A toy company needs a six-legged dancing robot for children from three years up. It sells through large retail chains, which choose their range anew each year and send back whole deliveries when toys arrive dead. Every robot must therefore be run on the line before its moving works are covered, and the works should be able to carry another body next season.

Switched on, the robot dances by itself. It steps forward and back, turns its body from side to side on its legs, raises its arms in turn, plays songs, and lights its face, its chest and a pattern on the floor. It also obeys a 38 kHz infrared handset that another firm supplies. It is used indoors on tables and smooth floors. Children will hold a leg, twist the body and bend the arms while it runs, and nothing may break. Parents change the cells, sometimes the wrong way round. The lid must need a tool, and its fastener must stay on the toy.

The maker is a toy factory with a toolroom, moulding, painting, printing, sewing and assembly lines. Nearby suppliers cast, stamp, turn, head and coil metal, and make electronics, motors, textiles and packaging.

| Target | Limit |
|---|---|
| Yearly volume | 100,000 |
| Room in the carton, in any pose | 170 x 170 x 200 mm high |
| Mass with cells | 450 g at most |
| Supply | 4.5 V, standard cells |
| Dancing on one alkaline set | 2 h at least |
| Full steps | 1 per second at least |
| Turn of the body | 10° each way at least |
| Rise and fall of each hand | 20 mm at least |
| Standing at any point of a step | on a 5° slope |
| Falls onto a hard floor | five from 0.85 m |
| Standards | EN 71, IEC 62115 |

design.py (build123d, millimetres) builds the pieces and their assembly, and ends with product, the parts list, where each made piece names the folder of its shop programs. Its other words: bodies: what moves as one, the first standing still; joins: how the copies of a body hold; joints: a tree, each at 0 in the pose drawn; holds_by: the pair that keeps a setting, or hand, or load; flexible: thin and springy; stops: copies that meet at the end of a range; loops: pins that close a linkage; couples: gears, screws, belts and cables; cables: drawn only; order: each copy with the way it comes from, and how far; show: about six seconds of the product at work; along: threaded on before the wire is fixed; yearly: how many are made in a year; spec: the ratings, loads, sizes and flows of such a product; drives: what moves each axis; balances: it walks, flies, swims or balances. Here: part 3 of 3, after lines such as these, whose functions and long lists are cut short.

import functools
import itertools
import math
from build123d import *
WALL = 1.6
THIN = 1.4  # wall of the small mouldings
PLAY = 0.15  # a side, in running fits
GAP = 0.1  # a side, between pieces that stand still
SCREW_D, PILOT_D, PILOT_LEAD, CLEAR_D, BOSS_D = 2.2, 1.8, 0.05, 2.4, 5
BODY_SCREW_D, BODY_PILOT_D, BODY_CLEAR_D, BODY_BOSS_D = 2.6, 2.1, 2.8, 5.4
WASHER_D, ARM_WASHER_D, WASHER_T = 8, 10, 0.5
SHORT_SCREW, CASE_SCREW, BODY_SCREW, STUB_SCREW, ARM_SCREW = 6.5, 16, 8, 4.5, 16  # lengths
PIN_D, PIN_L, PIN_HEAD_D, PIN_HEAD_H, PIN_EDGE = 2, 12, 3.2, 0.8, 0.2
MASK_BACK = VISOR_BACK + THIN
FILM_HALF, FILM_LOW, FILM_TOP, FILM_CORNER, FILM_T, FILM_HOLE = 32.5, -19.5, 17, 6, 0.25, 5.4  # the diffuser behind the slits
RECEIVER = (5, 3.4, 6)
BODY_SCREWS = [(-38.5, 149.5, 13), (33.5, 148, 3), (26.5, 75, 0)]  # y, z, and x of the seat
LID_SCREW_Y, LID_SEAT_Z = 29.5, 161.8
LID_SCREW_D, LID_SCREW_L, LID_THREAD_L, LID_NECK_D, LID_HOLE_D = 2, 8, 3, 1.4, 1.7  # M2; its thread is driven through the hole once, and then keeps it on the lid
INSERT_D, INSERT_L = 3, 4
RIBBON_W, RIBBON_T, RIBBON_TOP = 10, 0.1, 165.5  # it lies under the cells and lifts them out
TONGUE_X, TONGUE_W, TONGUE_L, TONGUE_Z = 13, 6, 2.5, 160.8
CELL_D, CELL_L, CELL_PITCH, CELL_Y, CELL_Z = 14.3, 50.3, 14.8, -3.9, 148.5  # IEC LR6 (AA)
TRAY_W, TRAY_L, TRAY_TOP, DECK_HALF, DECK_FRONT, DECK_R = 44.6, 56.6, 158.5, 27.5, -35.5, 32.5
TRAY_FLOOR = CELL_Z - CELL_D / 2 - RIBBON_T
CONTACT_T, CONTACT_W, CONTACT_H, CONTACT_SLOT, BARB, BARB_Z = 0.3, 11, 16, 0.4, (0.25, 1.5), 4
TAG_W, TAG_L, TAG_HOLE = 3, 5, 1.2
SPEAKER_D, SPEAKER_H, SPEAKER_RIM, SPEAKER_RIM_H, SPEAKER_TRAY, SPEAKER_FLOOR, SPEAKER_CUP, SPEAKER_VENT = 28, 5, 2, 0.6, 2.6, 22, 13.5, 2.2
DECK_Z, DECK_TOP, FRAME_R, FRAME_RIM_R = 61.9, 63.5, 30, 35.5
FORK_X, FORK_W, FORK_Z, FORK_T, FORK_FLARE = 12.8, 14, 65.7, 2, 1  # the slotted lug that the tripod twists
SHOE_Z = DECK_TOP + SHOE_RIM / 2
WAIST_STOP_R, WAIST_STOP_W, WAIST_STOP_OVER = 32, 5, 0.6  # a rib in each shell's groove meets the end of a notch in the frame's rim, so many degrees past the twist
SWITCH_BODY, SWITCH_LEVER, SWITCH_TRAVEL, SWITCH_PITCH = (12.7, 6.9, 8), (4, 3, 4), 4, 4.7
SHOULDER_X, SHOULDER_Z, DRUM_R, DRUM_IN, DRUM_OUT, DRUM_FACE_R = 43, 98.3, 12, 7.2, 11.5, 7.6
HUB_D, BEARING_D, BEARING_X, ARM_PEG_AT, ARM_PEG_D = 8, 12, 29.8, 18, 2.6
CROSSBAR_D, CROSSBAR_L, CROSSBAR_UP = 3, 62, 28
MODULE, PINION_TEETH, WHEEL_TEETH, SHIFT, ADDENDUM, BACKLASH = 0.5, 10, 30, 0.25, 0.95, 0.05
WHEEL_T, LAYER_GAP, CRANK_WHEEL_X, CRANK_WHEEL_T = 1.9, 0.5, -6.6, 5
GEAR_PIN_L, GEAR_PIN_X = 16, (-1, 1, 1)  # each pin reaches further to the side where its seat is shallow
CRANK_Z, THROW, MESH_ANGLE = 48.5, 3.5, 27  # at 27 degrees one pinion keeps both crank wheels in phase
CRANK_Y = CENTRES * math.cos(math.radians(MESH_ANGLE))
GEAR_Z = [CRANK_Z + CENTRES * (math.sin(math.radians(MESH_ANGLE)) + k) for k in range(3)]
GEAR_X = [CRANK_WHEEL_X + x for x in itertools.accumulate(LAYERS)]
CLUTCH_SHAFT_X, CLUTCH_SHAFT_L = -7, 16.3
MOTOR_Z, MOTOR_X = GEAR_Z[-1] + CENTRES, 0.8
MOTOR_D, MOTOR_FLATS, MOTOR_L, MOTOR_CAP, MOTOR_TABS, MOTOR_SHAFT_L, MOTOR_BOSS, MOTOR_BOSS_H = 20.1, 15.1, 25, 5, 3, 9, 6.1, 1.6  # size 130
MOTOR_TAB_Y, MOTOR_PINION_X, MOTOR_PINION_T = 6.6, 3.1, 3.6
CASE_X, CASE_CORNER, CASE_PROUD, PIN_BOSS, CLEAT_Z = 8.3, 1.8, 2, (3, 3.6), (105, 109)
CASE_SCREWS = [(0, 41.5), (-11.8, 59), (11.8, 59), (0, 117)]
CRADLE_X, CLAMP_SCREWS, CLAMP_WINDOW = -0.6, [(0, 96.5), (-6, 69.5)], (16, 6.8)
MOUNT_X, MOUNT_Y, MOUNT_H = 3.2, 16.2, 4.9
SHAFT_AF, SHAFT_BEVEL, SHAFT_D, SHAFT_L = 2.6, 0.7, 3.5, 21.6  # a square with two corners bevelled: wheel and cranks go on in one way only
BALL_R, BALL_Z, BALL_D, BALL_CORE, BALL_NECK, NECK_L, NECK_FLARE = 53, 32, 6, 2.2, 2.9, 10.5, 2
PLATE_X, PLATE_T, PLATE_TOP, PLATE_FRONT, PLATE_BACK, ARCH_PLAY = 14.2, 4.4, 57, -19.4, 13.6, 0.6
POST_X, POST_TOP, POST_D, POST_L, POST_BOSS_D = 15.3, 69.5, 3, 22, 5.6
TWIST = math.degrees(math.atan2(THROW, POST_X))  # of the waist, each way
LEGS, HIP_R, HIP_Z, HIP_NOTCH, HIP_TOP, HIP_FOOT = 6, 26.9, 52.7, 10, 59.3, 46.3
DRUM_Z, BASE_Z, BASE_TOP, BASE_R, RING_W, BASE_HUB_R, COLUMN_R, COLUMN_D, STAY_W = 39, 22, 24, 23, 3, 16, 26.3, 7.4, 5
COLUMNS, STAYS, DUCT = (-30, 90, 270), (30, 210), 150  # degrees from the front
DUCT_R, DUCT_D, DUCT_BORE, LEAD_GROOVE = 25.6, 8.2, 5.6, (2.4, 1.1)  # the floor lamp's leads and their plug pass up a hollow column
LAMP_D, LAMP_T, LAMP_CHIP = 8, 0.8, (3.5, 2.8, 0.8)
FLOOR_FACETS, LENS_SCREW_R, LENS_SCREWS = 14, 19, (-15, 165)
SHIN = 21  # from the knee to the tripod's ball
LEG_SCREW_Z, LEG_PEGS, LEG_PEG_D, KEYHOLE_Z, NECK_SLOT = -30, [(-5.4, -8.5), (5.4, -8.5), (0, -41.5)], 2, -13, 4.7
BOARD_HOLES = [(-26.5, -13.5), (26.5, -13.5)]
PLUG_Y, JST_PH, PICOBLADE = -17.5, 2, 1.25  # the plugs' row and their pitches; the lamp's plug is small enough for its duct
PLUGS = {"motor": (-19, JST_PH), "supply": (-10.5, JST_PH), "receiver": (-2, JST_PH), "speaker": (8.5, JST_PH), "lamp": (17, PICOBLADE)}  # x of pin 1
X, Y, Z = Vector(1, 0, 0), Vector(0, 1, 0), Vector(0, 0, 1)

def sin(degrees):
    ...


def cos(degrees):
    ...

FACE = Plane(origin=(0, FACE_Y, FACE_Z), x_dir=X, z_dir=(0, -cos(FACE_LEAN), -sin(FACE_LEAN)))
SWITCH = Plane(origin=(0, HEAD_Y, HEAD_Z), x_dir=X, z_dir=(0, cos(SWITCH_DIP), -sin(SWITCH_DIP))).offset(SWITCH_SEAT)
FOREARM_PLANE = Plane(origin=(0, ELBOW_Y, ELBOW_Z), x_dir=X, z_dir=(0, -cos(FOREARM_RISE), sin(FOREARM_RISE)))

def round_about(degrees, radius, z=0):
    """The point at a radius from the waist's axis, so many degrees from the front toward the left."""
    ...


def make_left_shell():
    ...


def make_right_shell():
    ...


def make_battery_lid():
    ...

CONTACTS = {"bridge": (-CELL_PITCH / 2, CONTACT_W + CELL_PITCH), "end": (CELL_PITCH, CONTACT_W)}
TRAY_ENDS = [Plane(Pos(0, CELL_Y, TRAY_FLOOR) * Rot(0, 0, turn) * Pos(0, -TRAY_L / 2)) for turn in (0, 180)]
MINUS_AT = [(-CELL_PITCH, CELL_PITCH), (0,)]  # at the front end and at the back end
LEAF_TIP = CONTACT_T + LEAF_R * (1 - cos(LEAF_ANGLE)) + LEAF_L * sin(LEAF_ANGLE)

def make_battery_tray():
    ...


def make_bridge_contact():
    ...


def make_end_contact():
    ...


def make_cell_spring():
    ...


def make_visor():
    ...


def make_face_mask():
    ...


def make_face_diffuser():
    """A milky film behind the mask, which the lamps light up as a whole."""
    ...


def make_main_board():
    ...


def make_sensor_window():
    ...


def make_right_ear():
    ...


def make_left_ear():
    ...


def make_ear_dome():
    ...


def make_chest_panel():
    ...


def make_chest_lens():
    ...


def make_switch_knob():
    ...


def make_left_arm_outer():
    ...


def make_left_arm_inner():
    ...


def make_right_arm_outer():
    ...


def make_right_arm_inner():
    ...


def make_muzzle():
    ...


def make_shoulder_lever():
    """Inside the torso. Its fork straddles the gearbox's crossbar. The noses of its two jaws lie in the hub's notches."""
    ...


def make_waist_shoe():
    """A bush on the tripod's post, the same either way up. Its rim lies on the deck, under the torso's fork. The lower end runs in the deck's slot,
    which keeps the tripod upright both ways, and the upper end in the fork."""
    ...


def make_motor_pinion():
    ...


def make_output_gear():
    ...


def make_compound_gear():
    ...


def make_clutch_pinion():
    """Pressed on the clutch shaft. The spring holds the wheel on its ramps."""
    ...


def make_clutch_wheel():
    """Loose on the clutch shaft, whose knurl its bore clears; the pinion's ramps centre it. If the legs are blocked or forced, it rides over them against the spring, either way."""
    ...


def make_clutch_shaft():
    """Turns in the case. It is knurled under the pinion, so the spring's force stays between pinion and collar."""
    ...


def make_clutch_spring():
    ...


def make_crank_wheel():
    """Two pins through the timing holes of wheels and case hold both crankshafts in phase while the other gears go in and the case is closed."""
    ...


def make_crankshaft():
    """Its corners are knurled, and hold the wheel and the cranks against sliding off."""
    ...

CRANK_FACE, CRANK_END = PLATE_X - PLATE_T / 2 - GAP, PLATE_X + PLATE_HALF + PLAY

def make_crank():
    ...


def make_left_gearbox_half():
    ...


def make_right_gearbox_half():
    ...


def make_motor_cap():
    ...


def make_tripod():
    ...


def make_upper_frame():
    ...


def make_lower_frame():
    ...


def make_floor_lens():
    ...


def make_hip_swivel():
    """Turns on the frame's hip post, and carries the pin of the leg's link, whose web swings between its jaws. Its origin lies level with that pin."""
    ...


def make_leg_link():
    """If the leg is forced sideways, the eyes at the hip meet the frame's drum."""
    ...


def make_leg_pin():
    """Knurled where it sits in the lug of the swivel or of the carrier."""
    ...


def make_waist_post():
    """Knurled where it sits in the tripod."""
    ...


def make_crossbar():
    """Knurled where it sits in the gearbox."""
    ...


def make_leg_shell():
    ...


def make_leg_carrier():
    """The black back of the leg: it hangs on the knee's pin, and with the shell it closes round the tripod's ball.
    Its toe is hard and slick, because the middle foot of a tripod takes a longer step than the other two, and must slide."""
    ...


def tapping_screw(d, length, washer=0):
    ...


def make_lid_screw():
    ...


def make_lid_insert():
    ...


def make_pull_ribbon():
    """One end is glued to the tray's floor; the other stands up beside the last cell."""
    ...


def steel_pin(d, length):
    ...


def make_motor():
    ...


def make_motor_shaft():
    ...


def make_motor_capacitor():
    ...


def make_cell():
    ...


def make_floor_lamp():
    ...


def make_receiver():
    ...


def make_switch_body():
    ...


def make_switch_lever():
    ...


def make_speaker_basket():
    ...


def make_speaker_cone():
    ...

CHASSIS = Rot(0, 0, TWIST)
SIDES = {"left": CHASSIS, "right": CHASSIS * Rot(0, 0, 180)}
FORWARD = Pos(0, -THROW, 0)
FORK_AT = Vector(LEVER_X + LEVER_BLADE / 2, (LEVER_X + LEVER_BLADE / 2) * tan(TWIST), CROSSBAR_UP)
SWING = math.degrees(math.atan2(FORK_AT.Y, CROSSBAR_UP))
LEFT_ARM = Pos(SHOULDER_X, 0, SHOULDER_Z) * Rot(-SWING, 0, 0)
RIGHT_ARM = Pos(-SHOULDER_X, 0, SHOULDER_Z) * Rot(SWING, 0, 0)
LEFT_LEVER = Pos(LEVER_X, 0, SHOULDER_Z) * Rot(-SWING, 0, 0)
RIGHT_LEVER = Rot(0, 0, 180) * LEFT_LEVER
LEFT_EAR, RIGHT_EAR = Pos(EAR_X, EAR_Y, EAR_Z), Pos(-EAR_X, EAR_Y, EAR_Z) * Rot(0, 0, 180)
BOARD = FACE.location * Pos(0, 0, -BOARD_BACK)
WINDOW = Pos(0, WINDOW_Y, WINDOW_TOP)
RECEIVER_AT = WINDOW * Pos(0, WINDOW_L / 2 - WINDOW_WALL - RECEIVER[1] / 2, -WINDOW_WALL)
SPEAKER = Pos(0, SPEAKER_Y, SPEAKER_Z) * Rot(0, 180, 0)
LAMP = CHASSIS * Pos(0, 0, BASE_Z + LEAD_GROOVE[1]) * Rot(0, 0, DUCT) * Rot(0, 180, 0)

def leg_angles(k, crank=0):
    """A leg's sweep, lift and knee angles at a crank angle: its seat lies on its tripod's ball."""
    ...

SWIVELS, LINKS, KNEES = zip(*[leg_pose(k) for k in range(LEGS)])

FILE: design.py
def on_shaft(x, y, z, turn=0):
    """The place of a piece that is drawn about z, on a shaft across the gearbox."""
    return CHASSIS * Pos(x, y, z) * Plane.YZ.location * Rot(0, 0, turn)


def mesh(wheel_turn, toward):
    """How far a pinion is turned, to mesh with a wheel from which it lies in the direction toward."""
    return toward + 180 + (WHEEL_TEETH * (toward - wheel_turn) - 180) / PINION_TEETH


GEAR_TURNS = [mesh(0, MESH_ANGLE)]
for _ in GEAR_Z:
    GEAR_TURNS.append(mesh(GEAR_TURNS[-1], 90))
GEARS = [on_shaft(x, 0, z, turn) for x, z, turn in zip(GEAR_X, GEAR_Z, GEAR_TURNS)]
MOTOR = on_shaft(MOTOR_X, 0, MOTOR_Z)


def pointing(at, way):
    """The place of a screw whose head bears at a point, and which is driven along way."""
    return Plane(origin=at, z_dir=-Vector(way)).location


if __name__ == "__main__":
    short_screw, case_screw, body_screw = tapping_screw(SCREW_D, SHORT_SCREW), tapping_screw(SCREW_D, CASE_SCREW), tapping_screw(BODY_SCREW_D, BODY_SCREW)
    stub_screw, arm_screw = tapping_screw(SCREW_D, STUB_SCREW, WASHER_D), tapping_screw(SCREW_D, ARM_SCREW, ARM_WASHER_D)
    pin, leg_pin, post, cell, coil = steel_pin(PIN_D, GEAR_PIN_L), make_leg_pin(), make_waist_post(), make_cell(), make_cell_spring()
    wheel, shaft, crank, tripod, shoe = make_crank_wheel(), make_crankshaft(), make_crank(), make_tripod(), make_waist_shoe()
    swivel, link, carrier, leg_shell = make_hip_swivel(), make_leg_link(), make_leg_carrier(), make_leg_shell()

    dome, muzzle, lever, bridge, end_contact = make_ear_dome(), make_muzzle(), make_shoulder_lever(), make_bridge_contact(), make_end_contact()
    crank_places = [(side, y if name == "left" else -y) for name, side in SIDES.items() for y in (-CRANK_Y, CRANK_Y)]
    assembly = Compound(children=[
        CHASSIS * make_right_gearbox_half(),  # Right gearbox half-1
        CHASSIS * make_left_gearbox_half(),  # Left gearbox half-1
        *[CHASSIS * pointing((CASE_X, y, z), -X) * case_screw for y, z in CASE_SCREWS],  # Gearbox screw
        *[on_shaft(GEAR_PIN_X[k] - GEAR_PIN_L / 2, 0, GEAR_Z[k]) * pin for k in (0, 2)],  # Gear pin
        GEARS[0] * make_output_gear(),  # Output gear-1
        GEARS[1] * make_clutch_pinion(),  # Clutch pinion-1
        GEARS[1] * make_clutch_wheel(),  # Clutch wheel-1
        on_shaft(CLUTCH_SHAFT_X, 0, GEAR_Z[1]) * make_clutch_shaft(),  # Clutch shaft-1
        GEARS[1] * Pos(0, 0, WHEEL_T) * make_clutch_spring(),  # Clutch spring-1
        GEARS[2] * make_compound_gear(),  # Compound gear-1
        *[on_shaft(-SHAFT_L / 2, y, CRANK_Z) * shaft for y in (-CRANK_Y, CRANK_Y)],  # Crankshaft
        *[on_shaft(CRANK_WHEEL_X, y, CRANK_Z) * wheel for y in (-CRANK_Y, CRANK_Y)],  # Crank wheel
        *[side * Pos(0, y, CRANK_Z) * Plane.YZ.location * crank for side, y in crank_places],  # Crank
        *[side * pointing((CRANK_END, y - THROW, CRANK_Z), -X) * stub_screw for side, y in crank_places],  # Crank screw
        *[side * FORWARD * tripod for side in SIDES.values()],  # Tripod
        *[side * FORWARD * Pos(POST_X, 0, POST_TOP - POST_L) * post for side in SIDES.values()],  # Waist post
        *[side * FORWARD * Pos(POST_X, 0, SHOE_Z) * shoe for side in SIDES.values()],  # Waist shoe
        MOTOR * make_motor(),  # Motor-1
        MOTOR * make_motor_shaft(),  # Motor shaft-1
        on_shaft(MOTOR_PINION_X, 0, MOTOR_Z, GEAR_TURNS[-1]) * make_motor_pinion(),  # Motor pinion-1
        MOTOR * Pos(0, 0, 0.3 - MOTOR_L - MOTOR_TABS) * make_motor_capacitor(),  # Motor capacitor-1
        CHASSIS * make_motor_cap(),  # Motor cap-1
        *[CHASSIS * pointing((-CASE_X - WALL, y, z), X) * short_screw for y, z in CLAMP_SCREWS],  # Motor screw
        on_shaft(-CROSSBAR_L / 2, 0, SHOULDER_Z + CROSSBAR_UP) * make_crossbar(),  # Crossbar-1
        CHASSIS * make_upper_frame(),  # Upper frame-1
        *[side * pointing((MOUNT_X, MOUNT_Y, DECK_TOP), -Z) * short_screw for side in SIDES.values()],  # Deck screw
        CHASSIS * make_lower_frame(),  # Lower frame-1
        *[CHASSIS * pointing(round_about(a, COLUMN_R, DRUM_Z - THIN), Z) * short_screw for a in COLUMNS],  # Frame screw
        LAMP * make_floor_lamp(),  # Floor lamp-1
        CHASSIS * Pos(0, 0, BASE_Z) * make_floor_lens(),  # Floor lens-1
        *[CHASSIS * pointing(round_about(a, LENS_SCREW_R, BASE_Z - THIN), Z) * short_screw for a in LENS_SCREWS],  # Lens screw
        *[place * swivel for place in SWIVELS],  # Hip swivel
        *[place * pointing((0, 0, HIP_FOOT - HIP_Z), Z) * stub_screw for place in SWIVELS],  # Hip screw
        *[place * Plane.YZ.offset(-PIN_L / 2).location * leg_pin for place in LINKS + KNEES],  # Leg pin
        *[place * link for place in LINKS],  # Leg link
        *[place * carrier for place in KNEES],  # Leg carrier
        *[place * leg_shell for place in KNEES],  # Leg shell
        *[place * pointing((0, WALL, LEG_SCREW_Z), -Y) * short_screw for place in KNEES],  # Leg screw
        Pos(0, 0, 0) * make_left_shell(),  # Left shell-1
        Pos(0, 0, 0) * make_right_shell(),  # Right shell-1
        *[pointing((seat - WALL, y, z), X) * body_screw for y, z, seat in BODY_SCREWS],  # Body screw
        LEFT_EAR * make_left_ear(),  # Left ear-1
        RIGHT_EAR * make_right_ear(),  # Right ear-1
        *[place * dome for place in (LEFT_EAR, RIGHT_EAR)],  # Ear dome
        *[place * pointing((-WALL, 0, 0), X) * short_screw for place in (LEFT_EAR, RIGHT_EAR)],  # Ear screw
        LEFT_ARM * make_left_arm_outer(),  # Left arm outer-1
        LEFT_ARM * make_left_arm_inner(),  # Left arm inner-1
        RIGHT_ARM * make_right_arm_outer(),  # Right arm outer-1
        RIGHT_ARM * make_right_arm_inner(),  # Right arm inner-1
        *[place * FOREARM_PLANE.location * muzzle for place in (LEFT_ARM, RIGHT_ARM)],  # Muzzle
        *[place * lever for place in (LEFT_LEVER, RIGHT_LEVER)],  # Shoulder lever
        *[place * pointing((-PLAY, 0, 0), X) * arm_screw for place in (LEFT_LEVER, RIGHT_LEVER)],  # Shoulder screw
        FACE.location * make_visor(),  # Visor-1
        FACE.location * make_face_mask(),  # Face mask-1
        FACE.location * Pos(0, 0, -MASK_BACK - FILM_T) * make_face_diffuser(),  # Face diffuser-1
        BOARD * make_main_board(),  # Main board-1
        *[BOARD * pointing((x, y, 0), Z) * short_screw for x, y in BOARD_HOLES],  # Board screw
        WINDOW * make_sensor_window(),  # Sensor window-1
        RECEIVER_AT * make_receiver(),  # Infrared receiver-1
        Pos(0, 0, 0) * make_chest_panel(),  # Chest panel-1
        Pos(0, 0, 0) * make_chest_lens(),  # Chest lens-1
        SWITCH.location * make_switch_body(),  # Slide switch body-1
        SWITCH.location * make_switch_lever(),  # Slide switch lever-1
        SWITCH.location * Pos(-SWITCH_TRAVEL / 2, 0, SWITCH_BODY[2] + GAP) * make_switch_knob(),  # Switch knob-1
        Pos(0, 0, 0) * make_battery_tray(),  # Battery tray-1
        *[end.location * Pos(CONTACTS["bridge"][0], 0, 0) * bridge for end in TRAY_ENDS],  # Bridge contact
        *[end.location * Pos(CONTACTS["end"][0], 0, 0) * end_contact for end in TRAY_ENDS],  # End contact
        *[end.location * Pos(x, CONTACT_T, CELL_Z - TRAY_FLOOR) * Rot(-90, 0, 0) * coil for end, minus in zip(TRAY_ENDS, MINUS_AT) for x in minus],  # Cell spring
        SPEAKER * make_speaker_basket(),  # Speaker basket-1
        SPEAKER * make_speaker_cone(),  # Speaker cone-1
        *[Pos(k * CELL_PITCH, CELL_Y, CELL_Z) * Rot(-90 if k else 90, 0, 0) * Pos(0, 0, TRAY_L / 2 - LEAF_TIP - CELL_L) * cell for k in (-1, 0, 1)],  # Cell
        Pos(0, CELL_Y, 0) * make_pull_ribbon(),  # Pull ribbon-1
        Pos(0, LID_SCREW_Y, TRAY_TOP) * make_lid_insert(),  # Lid insert-1
        Pos(0, 0, 0) * make_battery_lid(),  # Battery lid-1
        pointing((0, LID_SCREW_Y, LID_SEAT_Z + THIN), -Z) * make_lid_screw(),  # Lid screw-1
    ])


def point_in(place, x=0, y=0, z=0):
    """A point given in a place's own coordinates."""
    return [round(v, 3) for v in (place * Pos(x, y, z)).position]


def way_in(place, x=0, y=0, z=0):
    """A direction or a move given in a place's own coordinates."""
    return [round(v, 5) for v in (place * Pos(x, y, z)).position - place.position]


def copies(name, *numbers):
    return [f"{name}-{n}" for n in numbers]


def made(name, material, finish):
    return {"folder": name.lower().replace(" ", "_"), "material": material, "finish": finish}


def washer_head(length, washer):
    return {"bought": f"washer-head tapping screw for plastics {SCREW_D} x {length}, head {washer}", "material": "steel", "finish": "zinc steel",
            "threads": [{"male": True, "d": SCREW_D, "pitch": -0.8, "from": [0, 0, 0], "to": [0, 0, -length]}]}


def hinge(name, on, moves, point, axis, reached=()):
    """reached: the angles that the cranks take it through."""
    joint = {"name": name, "type": "hinge", "on": on, "moves": moves, "at": point, "axis": axis}
    return {**joint, "range": [math.floor(min(reached) - 0.3), math.ceil(max(reached) + 0.3)]} if reached else joint


def stride(name, n):
    return [leg_angles(n - 1, crank)[name] - leg_angles(n - 1)[name] for crank in range(0, 360, 10)]


def put(names, toward=None, travel=0):
    step = {"put": [names] if isinstance(names, str) else names}
    return {**step, "from": list(toward), "travel": travel} if toward else step


def wire(colour, *runs, d=1):
    """A lead through points; each run is a body followed by its points."""
    stations = [(run[0], Vector(point)) for run in runs for point in run[1:]]
    points = [point for body, point in stations]
    headings = [(b - p).normalized() + (p - a).normalized() for a, p, b in zip(points, points[1:], points[2:])]
    headings = [points[1] - points[0], *headings, points[-1] - points[-2]]
    return {"d": d, "finish": f"{colour} plastic", "through": [[body, [round(v, 2) for v in p], [round(v, 3) for v in h.normalized()]] for (body, p), h in zip(stations, headings)]}


def plug(name, pin):
    """The last points of a lead: behind its pin of the board's plug, and at that pin."""
    x, pitch = PLUGS[name]
    return [point_in(BOARD, x + pin * pitch, PLUG_Y, z) for z in (-8, -1)]


BLUE, WHITE, GREY, BLACK, IVORY, ICE, SMOKE = "#1559c0 plastic", "white plastic", "#62666d plastic", "black plastic", "#ece8dc plastic", "clear #38b0dc", "clear #15191c"
MOULDINGS = {
    ("ABS", BLUE): ["Left shell", "Right shell", "Battery lid", "Ear dome", "Leg shell", "Switch knob"],
    ("ABS", WHITE): ["Left ear", "Right ear"],
    ("ABS", GREY): ["Left arm outer", "Left arm inner", "Right arm outer", "Right arm inner"],
    ("ABS", BLACK): ["Chest panel", "Face mask", "Battery tray", "Lower frame", "Left gearbox half", "Right gearbox half", "Motor cap"],
    ("PC", SMOKE): ["Visor"],
    ("PC", ICE): ["Muzzle", "Sensor window", "Chest lens"],
    ("PC", "clear"): ["Floor lens"],
    ("acetal (POM)", IVORY): ["Motor pinion", "Compound gear", "Clutch wheel", "Output gear", "Crank wheel", "Shoulder lever"],
    ("acetal (POM)", BLACK): ["Upper frame", "Crank", "Leg link", "Leg carrier"],
    ("PA6", IVORY): ["Clutch pinion", "Waist shoe"],
    ("PA6", BLACK): ["Hip swivel"],
    ("PA6-GF30", BLACK): ["Tripod"],
}
MOTOR_NAME, SPEAKER_NAME, SWITCH_NAME = "small brushed DC motor 130, 6 V, 12500 rpm, knurled shaft", "small loudspeaker 28 x 5, 8 ohm, 0.5 W", "slide switch SPDT 2 A, 12.7 x 6.9, 4 mm travel, lever 4"
SHAFT_WAY, SHAFT_BACK, UP, DOWN, LEFT, RIGHT = way_in(CHASSIS, x=1), way_in(CHASSIS, x=-1), [0, 0, 1], [0, 0, -1], [1, 0, 0], [-1, 0, 0]
LEG_NUMBERS = range(1, LEGS + 1)
ARMS = {"left": (1, 1, LEFT_ARM), "right": (2, -1, RIGHT_ARM)}  # number of its copies, sign of x, place
RATIO = WHEEL_TEETH / PINION_TEETH
WAIST_ENDS = [-WAIST_STOP_OVER, round(2 * TWIST + WAIST_STOP_OVER, 2)]
TAGS = [point_in(end.location, CONTACTS["end"][0], CONTACT_T / 2, TAG_W / 2 - TAG_L) for end in TRAY_ENDS]  # minus in front, plus behind
SPRUNG = [("Bridge contact-1", 1), ("End contact-1", 1), ("Bridge contact-2", -1)]  # what each cell spring stands on, and its way along y
UNSEATED = math.sqrt(BALL_D**2 - NECK_SLOT**2) / 2 + PLAY  # how far a ball leaves its seat to slide along the keyhole
MOTOR_TAG_X = MOTOR_X - MOTOR_L - MOTOR_TABS + 0.6
UP_THE_DUCT = [(2.6, BASE_Z - 0.25), (4.6, BASE_Z - 0.1), *[(r, BASE_Z + LEAD_GROOVE[1] / 2) for r in (8, 12, 17, DUCT_R - 5, DUCT_R - 3)],
               (DUCT_R - 0.9, BASE_Z + 1.6), *[(DUCT_R, z) for z in (BASE_Z + 4.5, DRUM_Z, HIP_Z, DECK_TOP - 1)], (DUCT_R - 2, DECK_TOP + 4.5)]  # radius and z of the floor lamp's leads
IN_CLEAT = (CLEAT_Z[0] - 1, sum(CLEAT_Z) / 2, CLEAT_Z[1] + 1)
SWITCH_PINS = [[point_in(SWITCH.location, k * SWITCH_PITCH, 0, z) for z in (-2.5, -6)] for k in (0, -1)]


def shell_group(side):
    n, s, _ = ARMS[side]
    name, out, inward = side.capitalize(), [s, 0, 0], [-s, 0, 0]
    return [
        {"group": f"{side} arm", "steps": [put(f"{name} arm inner-1"), put(f"Muzzle-{n}", out, 25), put(f"{name} arm outer-1", out, 30)]},
        {"group": f"{side} half", "steps": [
            put(f"{name} shell-1"), put(f"{name} ear-1", out, 15), put(f"Ear dome-{n}", out, 20), put(f"Ear screw-{n}", inward, 60),
            put(f"@{side} arm", out, 30), put(f"Shoulder lever-{n}", inward, 50), put(f"Shoulder screw-{n}", inward, 65)]},
    ]


product = {
    "name": "Six-legged dancing toy robot",
    "yearly": 100000,
    "balances": True,  # it walks; without power it stands on three feet or more
    "pieces": {
        **{name: made(name, material, finish) for (material, finish), names in MOULDINGS.items() for name in names},
        **{name: made(name, "cold-heading steel C10C", "nickel") for name in ("Crankshaft", "Clutch shaft", "Leg pin", "Waist post", "Crossbar")},
        **{name: made(name, "stainless spring steel 301", "nickel") for name in ("Bridge contact", "End contact")},  # stiff: the coil springs press the cells on them
        **{name: made(name, "spring steel", "nickel") for name in ("Cell spring", "Clutch spring")},
        "Face diffuser": made("Face diffuser", "PET", "clear #f0f0e8"),  # milky film
        "Main board": made("Main board", "FR4", "green plastic"),
        **{f"{name} screw": {"bought": f"TAPPING {SCREW_D}x{SHORT_SCREW}"} for name in ("Motor", "Deck", "Frame", "Lens", "Leg", "Ear", "Board")},
        "Gearbox screw": {"bought": f"TAPPING {SCREW_D}x{CASE_SCREW}"},
        "Body screw": {"bought": f"TAPPING {BODY_SCREW_D}x{BODY_SCREW}"},
        "Crank screw": washer_head(STUB_SCREW, WASHER_D),
        "Hip screw": washer_head(STUB_SCREW, WASHER_D),
        "Shoulder screw": washer_head(ARM_SCREW, ARM_WASHER_D),
        "Lid screw": {"bought": f"captive pan-head screw M{LID_SCREW_D} x {LID_SCREW_L}, thread {LID_THREAD_L} long", "material": "steel", "finish": "zinc steel",
                      "threads": [{"male": True, "d": LID_SCREW_D, "pitch": 0.4, "from": [0, 0, LID_THREAD_L - LID_SCREW_L], "to": [0, 0, -LID_SCREW_L]}]},
        "Lid insert": {"bought": f"INSERT M{LID_SCREW_D}x{INSERT_L}"},
        "Pull ribbon": {"bought": f"woven polyester ribbon, {RIBBON_W} wide", "material": "fabric", "finish": "black fabric", "grams": 0.05},
        "Gear pin": {"bought": f"ISO2338 {PIN_D}x{GEAR_PIN_L}"},
        "Cell": {"bought": "CELL AA", "grams": 23},
        "Floor lamp": {"bought": f"colour-cycling LED on a round {LAMP_D} mm board, red and amber, 120 degrees, 2 V, 20 mA", "material": "epoxy", "finish": "clear #ff4020", "grams": 0.1},
        "Motor": {"bought": MOTOR_NAME, "material": "steel", "finish": "zinc steel", "grams": 16.6},
        "Motor shaft": {"bought": MOTOR_NAME, "material": "steel", "finish": "steel", "grams": 0.3},
        "Motor capacitor": {"bought": "ceramic disc capacitor 100 nF 50 V", "material": "ceramic", "finish": "#c8812a plastic", "grams": 0.1},
        "Speaker basket": {"bought": SPEAKER_NAME, "material": "steel", "finish": "zinc steel", "grams": 5.2},
        "Speaker cone": {"bought": SPEAKER_NAME, "material": "PET", "finish": BLACK, "grams": 0.2, "flexible": True},
        "Slide switch body": {"bought": SWITCH_NAME, "material": "steel", "finish": "nickel", "grams": 1.5},
        "Slide switch lever": {"bought": SWITCH_NAME, "material": "PA6", "finish": BLACK, "grams": 0.3},
        "Infrared receiver": {"bought": "infrared receiver module 38 kHz, 2.5 to 5.5 V, three leads", "material": "epoxy", "finish": BLACK, "grams": 0.3},
    },
    "bodies": {
        "frame": ["Upper frame-1", "Lower frame-1", "Left gearbox half-1", "Right gearbox half-1"],
        "rotor": ["Motor shaft-1", "Motor pinion-1"],
        "gear 1": ["Output gear-1"],
        "gear 2": ["Clutch pinion-1", "Clutch wheel-1", "Clutch shaft-1", "Clutch spring-1"],  # they turn as one until the clutch slips
        "gear 3": ["Compound gear-1"],
        **{f"{end} crankshaft": [f"Crankshaft-{n}", f"Crank wheel-{n}", *copies("Crank", n, n + 2), *copies("Crank screw", n, n + 2)] for n, end in ((1, "front"), (2, "rear"))},
        **{f"{side} tripod": [f"Tripod-{n}", f"Waist post-{n}"] for side, (n, s, place) in ARMS.items()},
        **{f"{side} shoe": [f"Waist shoe-{n}"] for side, (n, s, place) in ARMS.items()},
        **{f"hip {n}": [f"Hip swivel-{n}", f"Leg pin-{n}"] for n in LEG_NUMBERS},
        **{f"thigh {n}": [f"Leg link-{n}"] for n in LEG_NUMBERS},
        **{f"shin {n}": [f"Leg pin-{LEGS + n}", *[f"{name}-{n}" for name in ("Leg carrier", "Leg shell", "Leg screw")]] for n in LEG_NUMBERS},
        "torso": [
            *[f"{name}-1" for name in ("Left shell", "Right shell", "Left ear", "Right ear", "Visor", "Face mask", "Face diffuser", "Main board", "Sensor window", "Infrared receiver", "Chest panel", "Chest lens",
                                       "Slide switch body", "Battery tray", "Speaker basket", "Speaker cone", "Pull ribbon", "Lid insert", "Battery lid", "Lid screw")],
            *[f"{name}-{n}" for name in ("Ear dome", "Ear screw", "Board screw", "Bridge contact", "End contact") for n in (1, 2)],
            *copies("Body screw", 1, 2, 3), *copies("Cell", 1, 2, 3), *copies("Cell spring", 1, 2, 3)],
        # Each arm turns with its lever until the detent slips
        **{f"{side} arm": [f"{side.capitalize()} arm outer-1", f"{side.capitalize()} arm inner-1", f"Muzzle-{n}", f"Shoulder lever-{n}", f"Shoulder screw-{n}"] for side, (n, s, place) in ARMS.items()},
        "switch knob": ["Slide switch lever-1", "Switch knob-1"],
    },
    "joins": [
        ["Motor pinion-1", "Motor shaft-1", "press"],
        ["Motor capacitor-1", "Motor-1", "solder"],
        ["Clutch pinion-1", "Clutch shaft-1", "press"],
        *[[name, f"Crankshaft-{n}", "press"] for n in (1, 2) for name in (f"Crank wheel-{n}", *copies("Crank", n, n + 2))],
        *[[f"Waist post-{n}", f"Tripod-{n}", "press"] for n in (1, 2)],
        *[["Crossbar-1", f"{side} gearbox half-1", "press"] for side in ("Left", "Right")],
        *[[f"Leg pin-{n}", f"Hip swivel-{n}", "press"] for n in LEG_NUMBERS],
        *[[f"Leg pin-{LEGS + n}", f"Leg carrier-{n}", "press"] for n in LEG_NUMBERS],
        ["Floor lamp-1", "Lower frame-1", "glue"],
        *[[f"{side} arm inner-1", f"{side} arm outer-1", "glue"] for side in ("Left", "Right")],
        *[[f"{name} contact-{n}", "Battery tray-1", "press"] for name in ("Bridge", "End") for n in (1, 2)],  # a barb on each edge bites into the slot
        *[[f"Cell spring-{n}", strip, "solder"] for n, (strip, way) in enumerate(SPRUNG, 1)],
        ["Right shell-1", "Left shell-1", "press"],  # the pegs at the waist
        ["Lid insert-1", "Battery tray-1", "press"],  # set hot
        ["Pull ribbon-1", "Battery tray-1", "glue"],
        ["Face diffuser-1", "Face mask-1", "glue"],
        ["Speaker basket-1", "Battery tray-1", "glue"],
        ["Chest lens-1", "Chest panel-1", "glue"],
        ["Sensor window-1", "Left shell-1", "glue"],
        ["Infrared receiver-1", "Sensor window-1", "glue"],
        ["Switch knob-1", "Slide switch lever-1", "glue"],
    ],
    "joints": [
        hinge("crank", "frame", "front crankshaft", point_in(CHASSIS, 0, -CRANK_Y, CRANK_Z), SHAFT_WAY),
        hinge("rear crank", "frame", "rear crankshaft", point_in(CHASSIS, 0, CRANK_Y, CRANK_Z), SHAFT_WAY),
        *[hinge(f"gear {n}", "frame", f"gear {n}", point_in(CHASSIS, x, 0, z), SHAFT_WAY) for n, (x, z) in enumerate(zip(GEAR_X, GEAR_Z), 1)],
        hinge("motor", "frame", "rotor", point_in(MOTOR), SHAFT_WAY),
        *[hinge(f"{side} crank pin", "front crankshaft", f"{side} tripod", point_in(CHASSIS, s * PLATE_X, -CRANK_Y - s * THROW, CRANK_Z), SHAFT_WAY) for side, (n, s, place) in ARMS.items()],
        *[hinge(f"sweep {n}", "frame", f"hip {n}", point_in(place), UP, stride("sweep", n)) for n, place in enumerate(SWIVELS, 1)],
        *[hinge(f"lift {n}", f"hip {n}", f"thigh {n}", point_in(place), way_in(place, x=1), stride("lift", n)) for n, place in enumerate(LINKS, 1)],
        *[hinge(f"knee {n}", f"thigh {n}", f"shin {n}", point_in(place), way_in(place, x=1), stride("knee", n)) for n, place in enumerate(KNEES, 1)],
        *[{"name": f"{side} shoe", "type": "slide", "on": f"{side} tripod", "moves": f"{side} shoe", "at": point_in(place * FORWARD, POST_X, 0, SHOE_Z), "axis": UP, "range": [-THROW - GAP, THROW + GAP]} for side, place in SIDES.items()],
        {**hinge("waist", "frame", "torso", [0, 0, DECK_Z], UP), "range": WAIST_ENDS},
        *[hinge(f"{side} shoulder", "torso", f"{side} arm", [s * BEARING_X, 0, SHOULDER_Z], LEFT, (0, 2 * s * SWING)) for side, (n, s, place) in ARMS.items()],
        {"name": "switch", "type": "slide", "on": "torso", "moves": "switch knob", "at": point_in(SWITCH.location, -SWITCH_TRAVEL / 2, 0, SWITCH_BODY[2]), "axis": LEFT, "range": [0, SWITCH_TRAVEL],
         "holds_by": ["Slide switch body-1", "Slide switch lever-1"]},
    ],
    "stops": [{"joint": "waist", "at": end, "between": ["Left shell-1", "Upper frame-1"]} for end in WAIST_ENDS],
    "loops": [
        *[{"between": [f"{side} tripod", "rear crankshaft"], "at": point_in(CHASSIS, s * PLATE_X, CRANK_Y - s * THROW, CRANK_Z), "axis": SHAFT_WAY} for side, (n, s, place) in ARMS.items()],
        *[{"type": "ball", "between": [f"shin {n}", "left tripod" if n % 2 else "right tripod"], "at": point_in(place, z=-SHIN)} for n, place in enumerate(KNEES, 1)],
        *[{"type": "slot", "between": ["torso", f"{side} shoe"], "at": point_in(place * FORWARD, POST_X, 0, FORK_Z), "axis": UP, "along": LEFT} for side, place in SIDES.items()],
        *[{"type": "slot", "between": [f"{side} arm", "frame"], "at": [s * FORK_AT.X, s * FORK_AT.Y, SHOULDER_Z + CROSSBAR_UP], "axis": LEFT,
           "along": way_in(Rot(-s * SWING, 0, 0), -s * CROSSBAR_UP, 0, FORK_AT.X)} for side, (n, s, place) in ARMS.items()],
    ],
    "couples": [
        {"follows": "gear 1", "drive": "crank", "ratio": -RATIO, "between": ["Output gear-1", "Crank wheel-1"]},
        {"follows": "rear crank", "drive": "gear 1", "ratio": -1 / RATIO, "between": ["Crank wheel-2", "Output gear-1"]},
        {"follows": "gear 2", "drive": "gear 1", "ratio": -RATIO, "between": ["Clutch pinion-1", "Output gear-1"]},
        {"follows": "gear 3", "drive": "gear 2", "ratio": -RATIO, "between": ["Compound gear-1", "Clutch wheel-1"]},
        {"follows": "motor", "drive": "gear 3", "ratio": -RATIO, "between": ["Motor pinion-1", "Compound gear-1"]},
    ],
    # At 4.5 V the motor gives 0.7 mN m at 6500 rpm; 81 to 1 at 66 per cent. Walking takes 0.029 N m at most; the peak is where the clutch slips.
    "drives": [{"joint": "crank", "by": ["Motor-1", "Motor shaft-1"], "rated": 0.037, "peak": 0.08, "speed": 480}],

    # One rail: 4.5 V from three AA cells, 0.5 A walking and 1.3 A at most, through the slide switch, the resettable fuse F1 and the reverse guard Q7 and Q8.
    # Motor: bridge Q2 to Q5 (4 A), plug J2; U1 reads its current at the shunt R14, and stops it after a second above 0.45 A, which a stall draws even from tired cells.
    # Speaker: voice chip U2 and transistor Q1, plug J4. Floor lamp: transistor Q6, 17 mA, plug J5. Receiver: input of U1, plug J3. Supply: plug J1.
    "cables": [
        wire("red", ["torso", TAGS[1], (-13, 21, 132), (-5, 22, 125), *SWITCH_PINS[0][::-1]]),
        wire("red", ["torso", *SWITCH_PINS[1], (-9, 19, 120.5), (-15, 6, 116), (-13, -8, 116), *plug("supply", 0)]),
        wire("black", ["torso", TAGS[0], (13.5, -29.5, 138.9), (11, -25.5, 138.8), (6, -21, 134), (-5, -14, 127), (-8, -12.5, 120), *plug("supply", 1)]),
        *[wire(colour, ["frame", *[point_in(CHASSIS, x, s * y, z) for x, y, z in (
            (MOTOR_TAG_X, MOTOR_TAB_Y, MOTOR_Z), (MOTOR_TAG_X, 11, MOTOR_Z + 3), (-21, 13.2, 91), (-14, 8, 95.5), (-9.4, 1.8, 100.5), *[(-CASE_X - 0.9, 0.5, z) for z in IN_CLEAT])]],
            ["torso", (-10.2, -3 + s, 115.5 + s / 2), (-17 + s, -7.5, 118 + s / 2), *plug("motor", pin)]) for pin, (colour, s) in enumerate((("red", -1), ("black", 1)))],
        *[wire(colour, ["torso", point_in(RECEIVER_AT, 1.8 * (pin - 1), 0, -RECEIVER[2] - 1.5), *[(1.8 * (pin - 1), y, z) for y, z in ((-43.3, 149.5), (-41, 143), (-34, 139), (-27, 139), (-19, 132), (-12.5, 122))],
                        *plug("receiver", pin)], d=0.8) for pin, colour in enumerate(("yellow", "black", "red"))],
        *[wire("white", ["torso", point_in(SPEAKER, 1.5 - 3 * pin, -9, -SPEAKER_TRAY - 1.5), (3 * pin - 1.5, -12, 138), (3 * pin + 3.5, -16, 133), (2 * pin + 8.5, -12.5, 122), *plug("speaker", pin)], d=0.8) for pin in (0, 1)],
        *[wire(colour, ["frame", *[point_in(CHASSIS * Rot(0, 0, DUCT), -0.5 * s, -r, z) for r, z in UP_THE_DUCT], *[point_in(CHASSIS, *p) for p in (
            (11.3 + 0.5 * s, 15.5, 75), (10.2, 7 + 0.5 * s, 90), (9.4, 1.2 + 0.5 * s, 100),
            *[(CASE_X + 0.9, 0.45 * s, z) for z in IN_CLEAT])]],
            ["torso", (10.6 + s / 2, 1 + s / 2, 115.5), (17 + s, -7.5, 117.5), *plug("lamp", pin)], d=0.8) for pin, (colour, s) in enumerate((("black", -1), ("red", 1)))],
    ],
    "order": [
        put("Right gearbox half-1"),
        put(copies("Gear pin", 1, 2), SHAFT_WAY, 15),
        *[step for n in (1, 2) for step in ({"group": f"axle {n}", "steps": [put(f"Crankshaft-{n}"), put(f"Crank wheel-{n}", SHAFT_WAY, 20)]}, put(f"@axle {n}", SHAFT_WAY, 30))],
        put(copies("Crank", 3, 4), SHAFT_BACK, 12),  # their journals centre the shafts, and the timing pins go in
        put("Output gear-1", SHAFT_WAY, 20),
        {"group": "clutch", "steps": [put("Clutch shaft-1"), *[put(f"Clutch {name}-1", SHAFT_BACK, 18) for name in ("spring", "wheel", "pinion")]]},
        put("@clutch", SHAFT_WAY, 20),
        put("Compound gear-1", SHAFT_WAY, 20),
        put("Left gearbox half-1", SHAFT_WAY, 20),
        put(copies("Gearbox screw", 1, 2, 3, 4), SHAFT_WAY, 20),
        put(copies("Crank", 1, 2), SHAFT_WAY, 12),
        *[{"group": f"{side} tripod", "steps": [put(f"Tripod-{n}"), put(f"Waist post-{n}", UP, 12)]} for side, (n, s, place) in ARMS.items()],
        put("@right tripod", SHAFT_BACK, 75),
        {"put": ["@left tripod"], "path": [way_in(CHASSIS, x=11), [0, 0, -6.3], way_in(CHASSIS, 120 * cos(30), -120 * sin(30))]},
        put(copies("Crank screw", 1, 2), SHAFT_WAY, 40),
        put(copies("Crank screw", 3, 4), SHAFT_BACK, 40),
        {"group": "hips", "steps": [
            put("Upper frame-1"),
            put(copies("Hip swivel", *LEG_NUMBERS), DOWN, 25),
            put(copies("Hip screw", *LEG_NUMBERS), DOWN, 15),
            *[step for n, place in enumerate(SWIVELS, 1) for step in (put(f"Leg link-{n}", way_in(place, y=-1), 12), put(f"Leg pin-{n}", way_in(place, x=1), 40))]]},
        put("@hips", UP, 100),
        put(copies("Deck screw", 1, 2), UP, 80),
        put(copies("Waist shoe", 1, 2), UP, 75),
        {"group": "motor", "steps": [put(["Motor-1", "Motor shaft-1"]), put("Motor pinion-1", SHAFT_WAY, 10), put("Motor capacitor-1", SHAFT_BACK, 5)]},
        put("@motor", SHAFT_BACK, 65),
        put("Motor cap-1", SHAFT_BACK, 50),
        put(copies("Motor screw", 1, 2), SHAFT_BACK, 55),
        put("Crossbar-1", SHAFT_WAY, 90),
        *[step for n, place in enumerate(KNEES, 1) for step in (
            {"put": [f"Leg carrier-{n}"], "path": [way_in(place, y=UNSEATED), way_in(place, z=-SHIN - KEYHOLE_Z), way_in(place, y=-30)]},
            put(f"Leg pin-{LEGS + n}", way_in(place, x=1), 30),
            put(f"Leg shell-{n}", way_in(place, y=-1), 25),
            put(f"Leg screw-{n}", way_in(place, y=1), 12))],
        {"group": "floor light", "steps": [put("Lower frame-1"), put("Floor lamp-1", DOWN, 10), put("Floor lens-1", DOWN, 15), put(copies("Lens screw", 1, 2), DOWN, 18)]},
        put("@floor light", DOWN, 50),
        put(copies("Frame screw", 1, 2, 3), DOWN, 50),
        *shell_group("left"),
        put("@left half", LEFT, 70),
        *[{"group": f"contact {n}", "steps": [put(strip), put(f"Cell spring-{n}", [0, way, 0], 8)]} for n, (strip, way) in enumerate(SPRUNG, 1)],
        {"group": "tray", "steps": [
            put("Battery tray-1"), *[put(name, UP, 30) for name in ("Lid insert-1", "@contact 1", "@contact 2", "@contact 3", "End contact-2", "Pull ribbon-1")],
            put(["Speaker basket-1", "Speaker cone-1"], DOWN, 10)]},
        put("@tray", RIGHT, 100),
        {"group": "face", "steps": [put("Face mask-1"), put("Face diffuser-1", way_in(BOARD, z=-1), 20), put("Main board-1", way_in(BOARD, z=-1), 10), put(copies("Board screw", 1, 2), way_in(BOARD, z=-1), 12)]},
        put("Visor-1", RIGHT, 110),
        put("@face", RIGHT, 110),
        {"group": "sensor", "steps": [put("Sensor window-1"), put("Infrared receiver-1", DOWN, 12)]},
        put("@sensor", RIGHT, 75),
        {"group": "switch", "steps": [put(["Slide switch body-1", "Slide switch lever-1"]), put("Switch knob-1", way_in(SWITCH.location, z=1), 8)]},
        put("@switch", RIGHT, 75),
        {"group": "chest", "steps": [put("Chest panel-1"), put("Chest lens-1", [0, 1, 0], 25)]},
        {"put": ["@chest"], "path": [[-7.5, 0, 0], [0, -55, 0]]},
        *shell_group("right"),
        put("@right half", RIGHT, 85),
        put(copies("Body screw", 1, 2, 3), RIGHT, 85),
        put(copies("Cell", 1, 2, 3), UP, 35),
        {"put": ["Battery lid-1"], "path": [[0, TONGUE_L + 0.5, 0], [0, 0, 25]]},
        put("Lid screw-1", UP, 25),
    ],
    "show": [
        {"light": True, "seconds": 0.5},
        {"move": {"crank": 1440}, "seconds": 3.5, "steady": True},
        {"move": {"crank": 720}, "seconds": 2, "steady": True},
    ],
    "spec": {"size": [None, None, 180 - THROW], "grams": 350, "volts": 4.5},
}
